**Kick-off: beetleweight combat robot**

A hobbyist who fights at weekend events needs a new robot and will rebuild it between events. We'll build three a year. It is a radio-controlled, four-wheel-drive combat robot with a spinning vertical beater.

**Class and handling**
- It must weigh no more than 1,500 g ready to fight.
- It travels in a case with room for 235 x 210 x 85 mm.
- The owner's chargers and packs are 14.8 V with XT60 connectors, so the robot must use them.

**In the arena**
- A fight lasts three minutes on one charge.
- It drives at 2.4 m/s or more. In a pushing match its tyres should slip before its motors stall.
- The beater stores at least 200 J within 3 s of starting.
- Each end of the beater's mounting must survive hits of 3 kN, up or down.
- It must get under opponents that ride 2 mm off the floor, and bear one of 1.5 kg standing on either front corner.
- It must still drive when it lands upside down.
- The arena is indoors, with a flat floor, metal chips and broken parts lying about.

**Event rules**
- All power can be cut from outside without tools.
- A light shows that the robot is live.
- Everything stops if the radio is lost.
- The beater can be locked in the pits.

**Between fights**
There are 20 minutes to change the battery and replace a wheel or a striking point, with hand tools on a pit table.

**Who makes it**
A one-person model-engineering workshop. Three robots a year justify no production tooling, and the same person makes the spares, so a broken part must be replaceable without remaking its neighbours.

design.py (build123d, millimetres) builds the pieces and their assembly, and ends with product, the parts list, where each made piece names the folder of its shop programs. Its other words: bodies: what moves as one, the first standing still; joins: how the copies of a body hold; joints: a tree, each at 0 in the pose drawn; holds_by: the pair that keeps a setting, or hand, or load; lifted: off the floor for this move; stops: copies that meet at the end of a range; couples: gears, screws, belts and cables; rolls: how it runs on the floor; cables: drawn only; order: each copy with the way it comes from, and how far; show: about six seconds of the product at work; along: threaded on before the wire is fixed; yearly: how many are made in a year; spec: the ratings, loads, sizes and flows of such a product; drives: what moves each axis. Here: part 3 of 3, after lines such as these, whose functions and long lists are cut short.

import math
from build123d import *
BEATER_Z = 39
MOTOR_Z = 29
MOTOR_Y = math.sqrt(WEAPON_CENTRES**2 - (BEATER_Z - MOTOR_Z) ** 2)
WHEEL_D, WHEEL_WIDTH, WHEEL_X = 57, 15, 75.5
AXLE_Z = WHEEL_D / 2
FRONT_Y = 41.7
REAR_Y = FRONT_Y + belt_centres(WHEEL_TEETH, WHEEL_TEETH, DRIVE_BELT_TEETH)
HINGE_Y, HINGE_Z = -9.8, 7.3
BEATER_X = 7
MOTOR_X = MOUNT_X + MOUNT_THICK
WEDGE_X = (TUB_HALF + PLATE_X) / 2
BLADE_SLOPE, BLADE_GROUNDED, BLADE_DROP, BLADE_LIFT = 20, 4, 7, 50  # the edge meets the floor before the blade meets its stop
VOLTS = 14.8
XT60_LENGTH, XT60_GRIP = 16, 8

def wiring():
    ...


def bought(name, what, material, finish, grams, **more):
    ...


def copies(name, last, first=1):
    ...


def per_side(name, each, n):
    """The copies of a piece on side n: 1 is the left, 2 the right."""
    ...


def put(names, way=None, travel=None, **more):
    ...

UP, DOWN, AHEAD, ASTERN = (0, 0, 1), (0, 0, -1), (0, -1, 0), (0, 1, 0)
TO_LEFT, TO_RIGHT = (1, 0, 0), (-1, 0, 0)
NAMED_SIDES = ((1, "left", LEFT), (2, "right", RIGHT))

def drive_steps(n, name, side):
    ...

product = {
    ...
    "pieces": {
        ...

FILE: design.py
        **bought("Link", "XT60 removable safety link plug, bridged, 60 A", "PA6", "#b5b015 plastic", 4.5),
        **bought("Outlet", "XT30UPB-F board socket, 30 A", "PA6", "yellow plastic", 1),
        **bought("Controller plug", "XT30U-M plug, 30 A", "PA6", "yellow plastic", 1),
        **bought("Weapon controller", "brushless speed controller 45 A, 2S to 6S, sensorless, with current limit, low-voltage cut-off and 3.5 mm bullet sockets", "FR4", "black plastic", 10),
        **bought("Phase plug", "bullet plug 3.5 mm, sleeved, 60 A", "brass", "black plastic", 0.7),
        **bought("Drive controller", "brushless speed controller 20 A, 4S, sensorless, reversing, with current limit", "FR4", "#1d6b55 plastic", 4),
        **bought("Regulator", "receiver regulator 5 V 1 A, input to 25 V", "FR4", "#18b5b5 plastic", 1.2),
        **bought("Receiver", "radio receiver 2.4 GHz, 3 channels, 5 V, with failsafe and chip aerial", "ABS", "black plastic", 3),
        **bought("Signal plug", "keyed plug, 3 ways, 1 mm pitch", "PA6", "white plastic", 0.1),
    },
    "bodies": {
        "frame": ["Tub-1"],
        "beater": ["Beater-1", "Beater pulley-1", "Pulley cap-1", *copies("Pulley screw", 2), *copies("Tooth", 8), *copies("Spring washer", 8), *copies("Bearing outer ring", 4)],
        "weapon rotor": ["Weapon motor bell-1", "Motor pulley-1", "Pulley set screw-1"],
        **{f"{name} rear wheel": [f"{piece}-{n}" for piece in ("Gearmotor shaft", "Rear hub", "Hub set screw", "Rear core", "Wheel screw", "Tyre")] for n, name, _ in NAMED_SIDES},
        **{f"{name} front wheel": [f"Front core-{n}", f"Tyre-{n + 2}", *per_side("Bush", 2, n)] for n, name, _ in NAMED_SIDES},
        **{f"{name} wedgelet": [f"Blade-{n}", f"Cheek left-{n}", f"Cheek right-{n}", f"Hinge pin-{n}", *per_side("Blade screw", 2, n)] for n, name, _ in NAMED_SIDES},
    },
    # Screws in metal go in with medium thread locker, which is not listed
    "joins": [
        # melted in by their knurls
        *[[insert, "Tub-1", "press"] for insert in copies("Side insert", 12) + copies("Lid insert", 6) + copies("Plate insert", 8) + copies("Board insert", 4)],
        *[[ring, housing, "press"] for n, housing in ((1, "Beater-1"), (2, "Beater pulley-1")) for ring in per_side("Bearing outer ring", 2, n)],
        *[[bush, "Tub-1", "press"] for bush in copies("Shaft bush", 2)],
        *[[f"Bush-{k}", f"Front core-{(k + 1) // 2}", "press"] for k in (1, 2, 3, 4)],
        *[[f"Tyre-{n}", f"Rear core-{n}", "overmould"] for n in (1, 2)],
        *[[f"Tyre-{n + 2}", f"Front core-{n}", "overmould"] for n in (1, 2)],
        *[[outlet, "Distribution board-1", "solder"] for outlet in copies("Outlet", 2)],
        *[[f"Controller plug-{n}", f"Outlet-{n}", "press"] for n in (1, 2)],
        *[[plug, "Weapon controller-1", "press"] for plug in copies("Phase plug", 3)],
        *[[plug, "Receiver-1", "press"] for plug in copies("Signal plug", 4)],
        ["Battery plug-1", "Battery socket-1", "press"], ["Link-1", "Link socket-1", "press"],
        # stuck down with double-sided tape
        *[[part, "Tub-1", "glue"] for part in ("Weapon controller-1", *copies("Drive controller", 2), "Regulator-1", "Receiver-1", *copies("Battery pad", 3))],
        *[[pad, "Lid-1", "glue"] for pad in copies("Battery pad", 5, 4)],
        ["Battery socket-1", "Tub-1", "rests"], ["Push disc-1", "Tub-1", "rests"],
    ],
    "joints": [
        {"name": "beater", "type": "hinge", "on": "frame", "moves": "beater", "at": [BEATER_X, 0, BEATER_Z], "axis": TO_RIGHT},
        {"name": "weapon rotor", "type": "hinge", "on": "frame", "moves": "weapon rotor", "at": [MOTOR_X, MOTOR_Y, MOTOR_Z], "axis": TO_RIGHT},
        *[{"name": f"{name} {end} wheel", "type": "hinge", "on": "frame", "moves": f"{name} {end} wheel", "at": [side * (WHEEL_X + WHEEL_WIDTH / 2), y, AXLE_Z], "axis": TO_LEFT}
          for _, name, side in NAMED_SIDES for end, y in (("rear", REAR_Y), ("front", FRONT_Y))],
        # A wedgelet falls until its edge lies on the floor; it reaches its lower stop only when the robot is lifted.
        *[{"name": f"{name} wedgelet", "type": "hinge", "on": "frame", "moves": f"{name} wedgelet", "at": [side * WEDGE_X, HINGE_Y, HINGE_Z], "axis": TO_RIGHT,
           "range": [-BLADE_DROP, BLADE_LIFT], "holds_by": "posed", "lifted": True} for _, name, side in NAMED_SIDES],
    ],
    "stops": [{"joint": f"{name} wedgelet", "at": angle, "between": [f"Blade-{n}", f"Wedge bracket-{n}"]} for n, name, _ in NAMED_SIDES for angle in (-BLADE_DROP, BLADE_LIFT)],
    "couples": [
        {"follows": "weapon rotor", "drive": "beater", "between": ["Motor pulley-1", "Beater pulley-1"], "belt": "Weapon belt-1"},
        *[{"follows": f"{name} front wheel", "drive": f"{name} rear wheel", "between": [f"Front core-{n}", f"Rear core-{n}"], "belt": f"Drive belt-{n}"} for n, name, _ in NAMED_SIDES],
    ],
    # Beater: 23,000 rpm unloaded, 81 m/s at the teeth, 300 J; rated at 20 A and peak at 35 A, less idle current and the belt's loss.
    # Wheels: 900 rpm, 2.7 m/s; the tyres slip at the rated torque, which the gearmotors bear for a third of a three-minute fight.
    "drives": [
        {"joint": "beater", "by": ["Weapon motor base-1", "Weapon motor bell-1"], "rated": 0.1, "peak": 0.19, "speed": 138000},
        *[{"joint": f"{name} rear wheel", "by": [f"Gearmotor-{n}", f"Gearmotor shaft-{n}"], "rated": 0.2, "peak": 0.65, "speed": 5400} for n, name, _ in NAMED_SIDES],
    ],
    "rolls": {"along": AHEAD, "wheels": [[f"{name} {end} wheel", f"Tyre-{n + k}"] for n, name, _ in NAMED_SIDES for end, k in (("rear", 0), ("front", 2))]},
    # Rails
    #   14.8 V, 47 A for a second, 24 A while hitting and pushing: battery > XT60 > removable link > distribution board, in 14 AWG. Pulling the link stops all three motors.
    #   On the board, a 40 A fuse feeds the weapon, and a 20 A fuse the drives and the regulator: a blown weapon fuse leaves the robot driving.
    #   5 V, 1 A: regulator, fed from the board, to the receiver.
    # Loads
    #   weapon motor, 35 A peak: 45 A controller, limited to 35 A and soldered to the board in 16 AWG; three phase leads through the gap in the battery wall to 60 A bullet plugs; channel 2
    #   left gearmotor, 6 A peak: 20 A brushless controller, limited to 6 A, on the left XT30; three leads through the left notch; channel 1
    #   right gearmotor, 6 A peak: 20 A brushless controller, limited to 6 A, on the right XT30; three leads through the right notch; channel 3
    #   power lamp, 3 mA: on the board, behind the link and ahead of both fuses, so that it is lit whenever the link is in
    # Only the weapon's controller has a cut-off, at 2.8 V a cell; 47 A pull the pack down to 3.0.
    # The pack gives 13.6 A for three minutes. A fight takes 12: 7.5 for the beater's air drag at the 80% throttle that it runs at between attacks, 1.7 for twelve spin-ups, 2.8 for driving.
    # The pack is taken out for a balance charger. There are no brakes, encoders or sensors. A hit that stops the beater makes its belt jump teeth, which spares the motor.
    "cables": wiring(),

    # The belts are endless and are looped over their pulleys
    "order": [
        put("Tub-1"), put(copies("Lid insert", 6) + copies("Board insert", 4), UP, 45),
        *[put(per_side("Side insert", 6, n) + per_side("Plate insert", 4, n), (side, 0, 0), 12) for n, _, side in NAMED_SIDES],
        put("Shaft bush-1", TO_RIGHT, 15), put("Shaft bush-2", TO_LEFT, 15),
        # Regulator, weapon controller, link socket and battery socket are soldered to the board's leads on the bench, and go in with it.
        put(["Regulator-1", "Weapon controller-1"], UP, 40),
        {"group": "board", "steps": [put("Distribution board-1"), put(copies("Outlet", 2), UP, 10)]},
        put("@board", UP, 40), put(copies("Board screw", 4), UP, 40),
        put("Link socket-1", path=[[0, -10, 0], [0, 0, 30]]), put(copies("Link screw", 2), ASTERN, 25),
        put("Battery socket-1", UP, 35), put("Receiver-1", UP, 35),
        {"group": "weapon motor", "steps": [
            put(["Weapon motor base-1", "Weapon motor windings-1", "Weapon motor bell-1"]), put("Cross mount-1", TO_RIGHT, 25), put(copies("Motor screw", 4), TO_RIGHT, 10),
            put("Bulkhead-1", TO_RIGHT, 20), put(copies("Mount screw", 4), TO_RIGHT, 12), put("Motor pulley-1", TO_RIGHT, 18), put("Pulley set screw-1", UP, 20)]},
        put("@weapon motor", UP, 45), *[put(plug, UP, 30) for plug in copies("Phase plug", 3)],
        {"group": "pulley", "steps": [put("Beater pulley-1"), *[put([f"Bearing outer ring-{k}", f"Bearing inner ring-{k}"], TO_RIGHT, 15) for k in (3, 4)]]},
        {"group": "beater", "steps": [
            put("Beater-1"), *[put([f"Bearing outer ring-{k}", f"Bearing inner ring-{k}"], TO_LEFT, 15) for k in (1, 2)],
            put(copies("Spring washer", 4), UP, 5), put(copies("Tooth", 4), UP, 22), put(copies("Spring washer", 8, 5), DOWN, 5), put(copies("Tooth", 8, 5), DOWN, 22),
            put("@pulley", TO_RIGHT, 5), put("Pulley cap-1", TO_RIGHT, 5), put(copies("Pulley screw", 2), TO_RIGHT, 28), put("Shaft spacer-1", TO_RIGHT, 18)]},
        # With the motor slid forward, the belt, 2.3 thick, has 2.75 to pass its pulley's flange. The motor is then pushed back, and the floor screws clamp it.
        put("@beater", AHEAD, 45), put("Weapon belt-1", in_place="wound"),
        put("Shaft bolt-1", TO_LEFT, 170), put("Shaft locknut-1", TO_RIGHT, 25), put("Jam nut-1", TO_RIGHT, 20),
        put(copies("Floor washer", 4), DOWN, 10), put(copies("Floor screw", 4), DOWN, 15),
        *[step for side in NAMED_SIDES for step in drive_steps(*side)],
        put(copies("Controller plug", 2), UP, 30), put(copies("Signal plug", 4), UP, 20),
        put(["Push disc-1", *copies("Battery pad", 3)], UP, 40), put("Battery-1", UP, 40), put("Battery plug-1", path=[[XT60_GRIP, 0, 0], [0, 0, 30]]),
        {"group": "lid", "steps": [put("Lid-1"), put(copies("Battery pad", 5, 4), DOWN, 10)]},
        put("@lid", UP, 35), put(copies("Lid screw", 6), UP, 12), put("Link-1", ASTERN, 15),
    ],
    "show": [
        {"move": {"left wedgelet": -BLADE_GROUNDED, "right wedgelet": -BLADE_GROUNDED, "beater": 360}, "seconds": 1},
        {"move": {"roll": 250, "beater": 2160}, "seconds": 2, "steady": True},
        {"move": {"left wedgelet": 30, "right wedgelet": 30, "beater": 3240}, "seconds": 1, "steady": True},
        {"move": {"roll": 0, "left wedgelet": -BLADE_GROUNDED, "right wedgelet": -BLADE_GROUNDED, "beater": 5040}, "seconds": 2, "steady": True},
    ],
    "spec": {"grams": 1470, "volts": VOLTS, "run_hours": 0.05, "size": [213.4, 190.2, 74.5],
             "loads": [{"on": blade, "newtons": 15, "way": DOWN} for blade in copies("Blade", 2)]},  # an opponent's weight
}
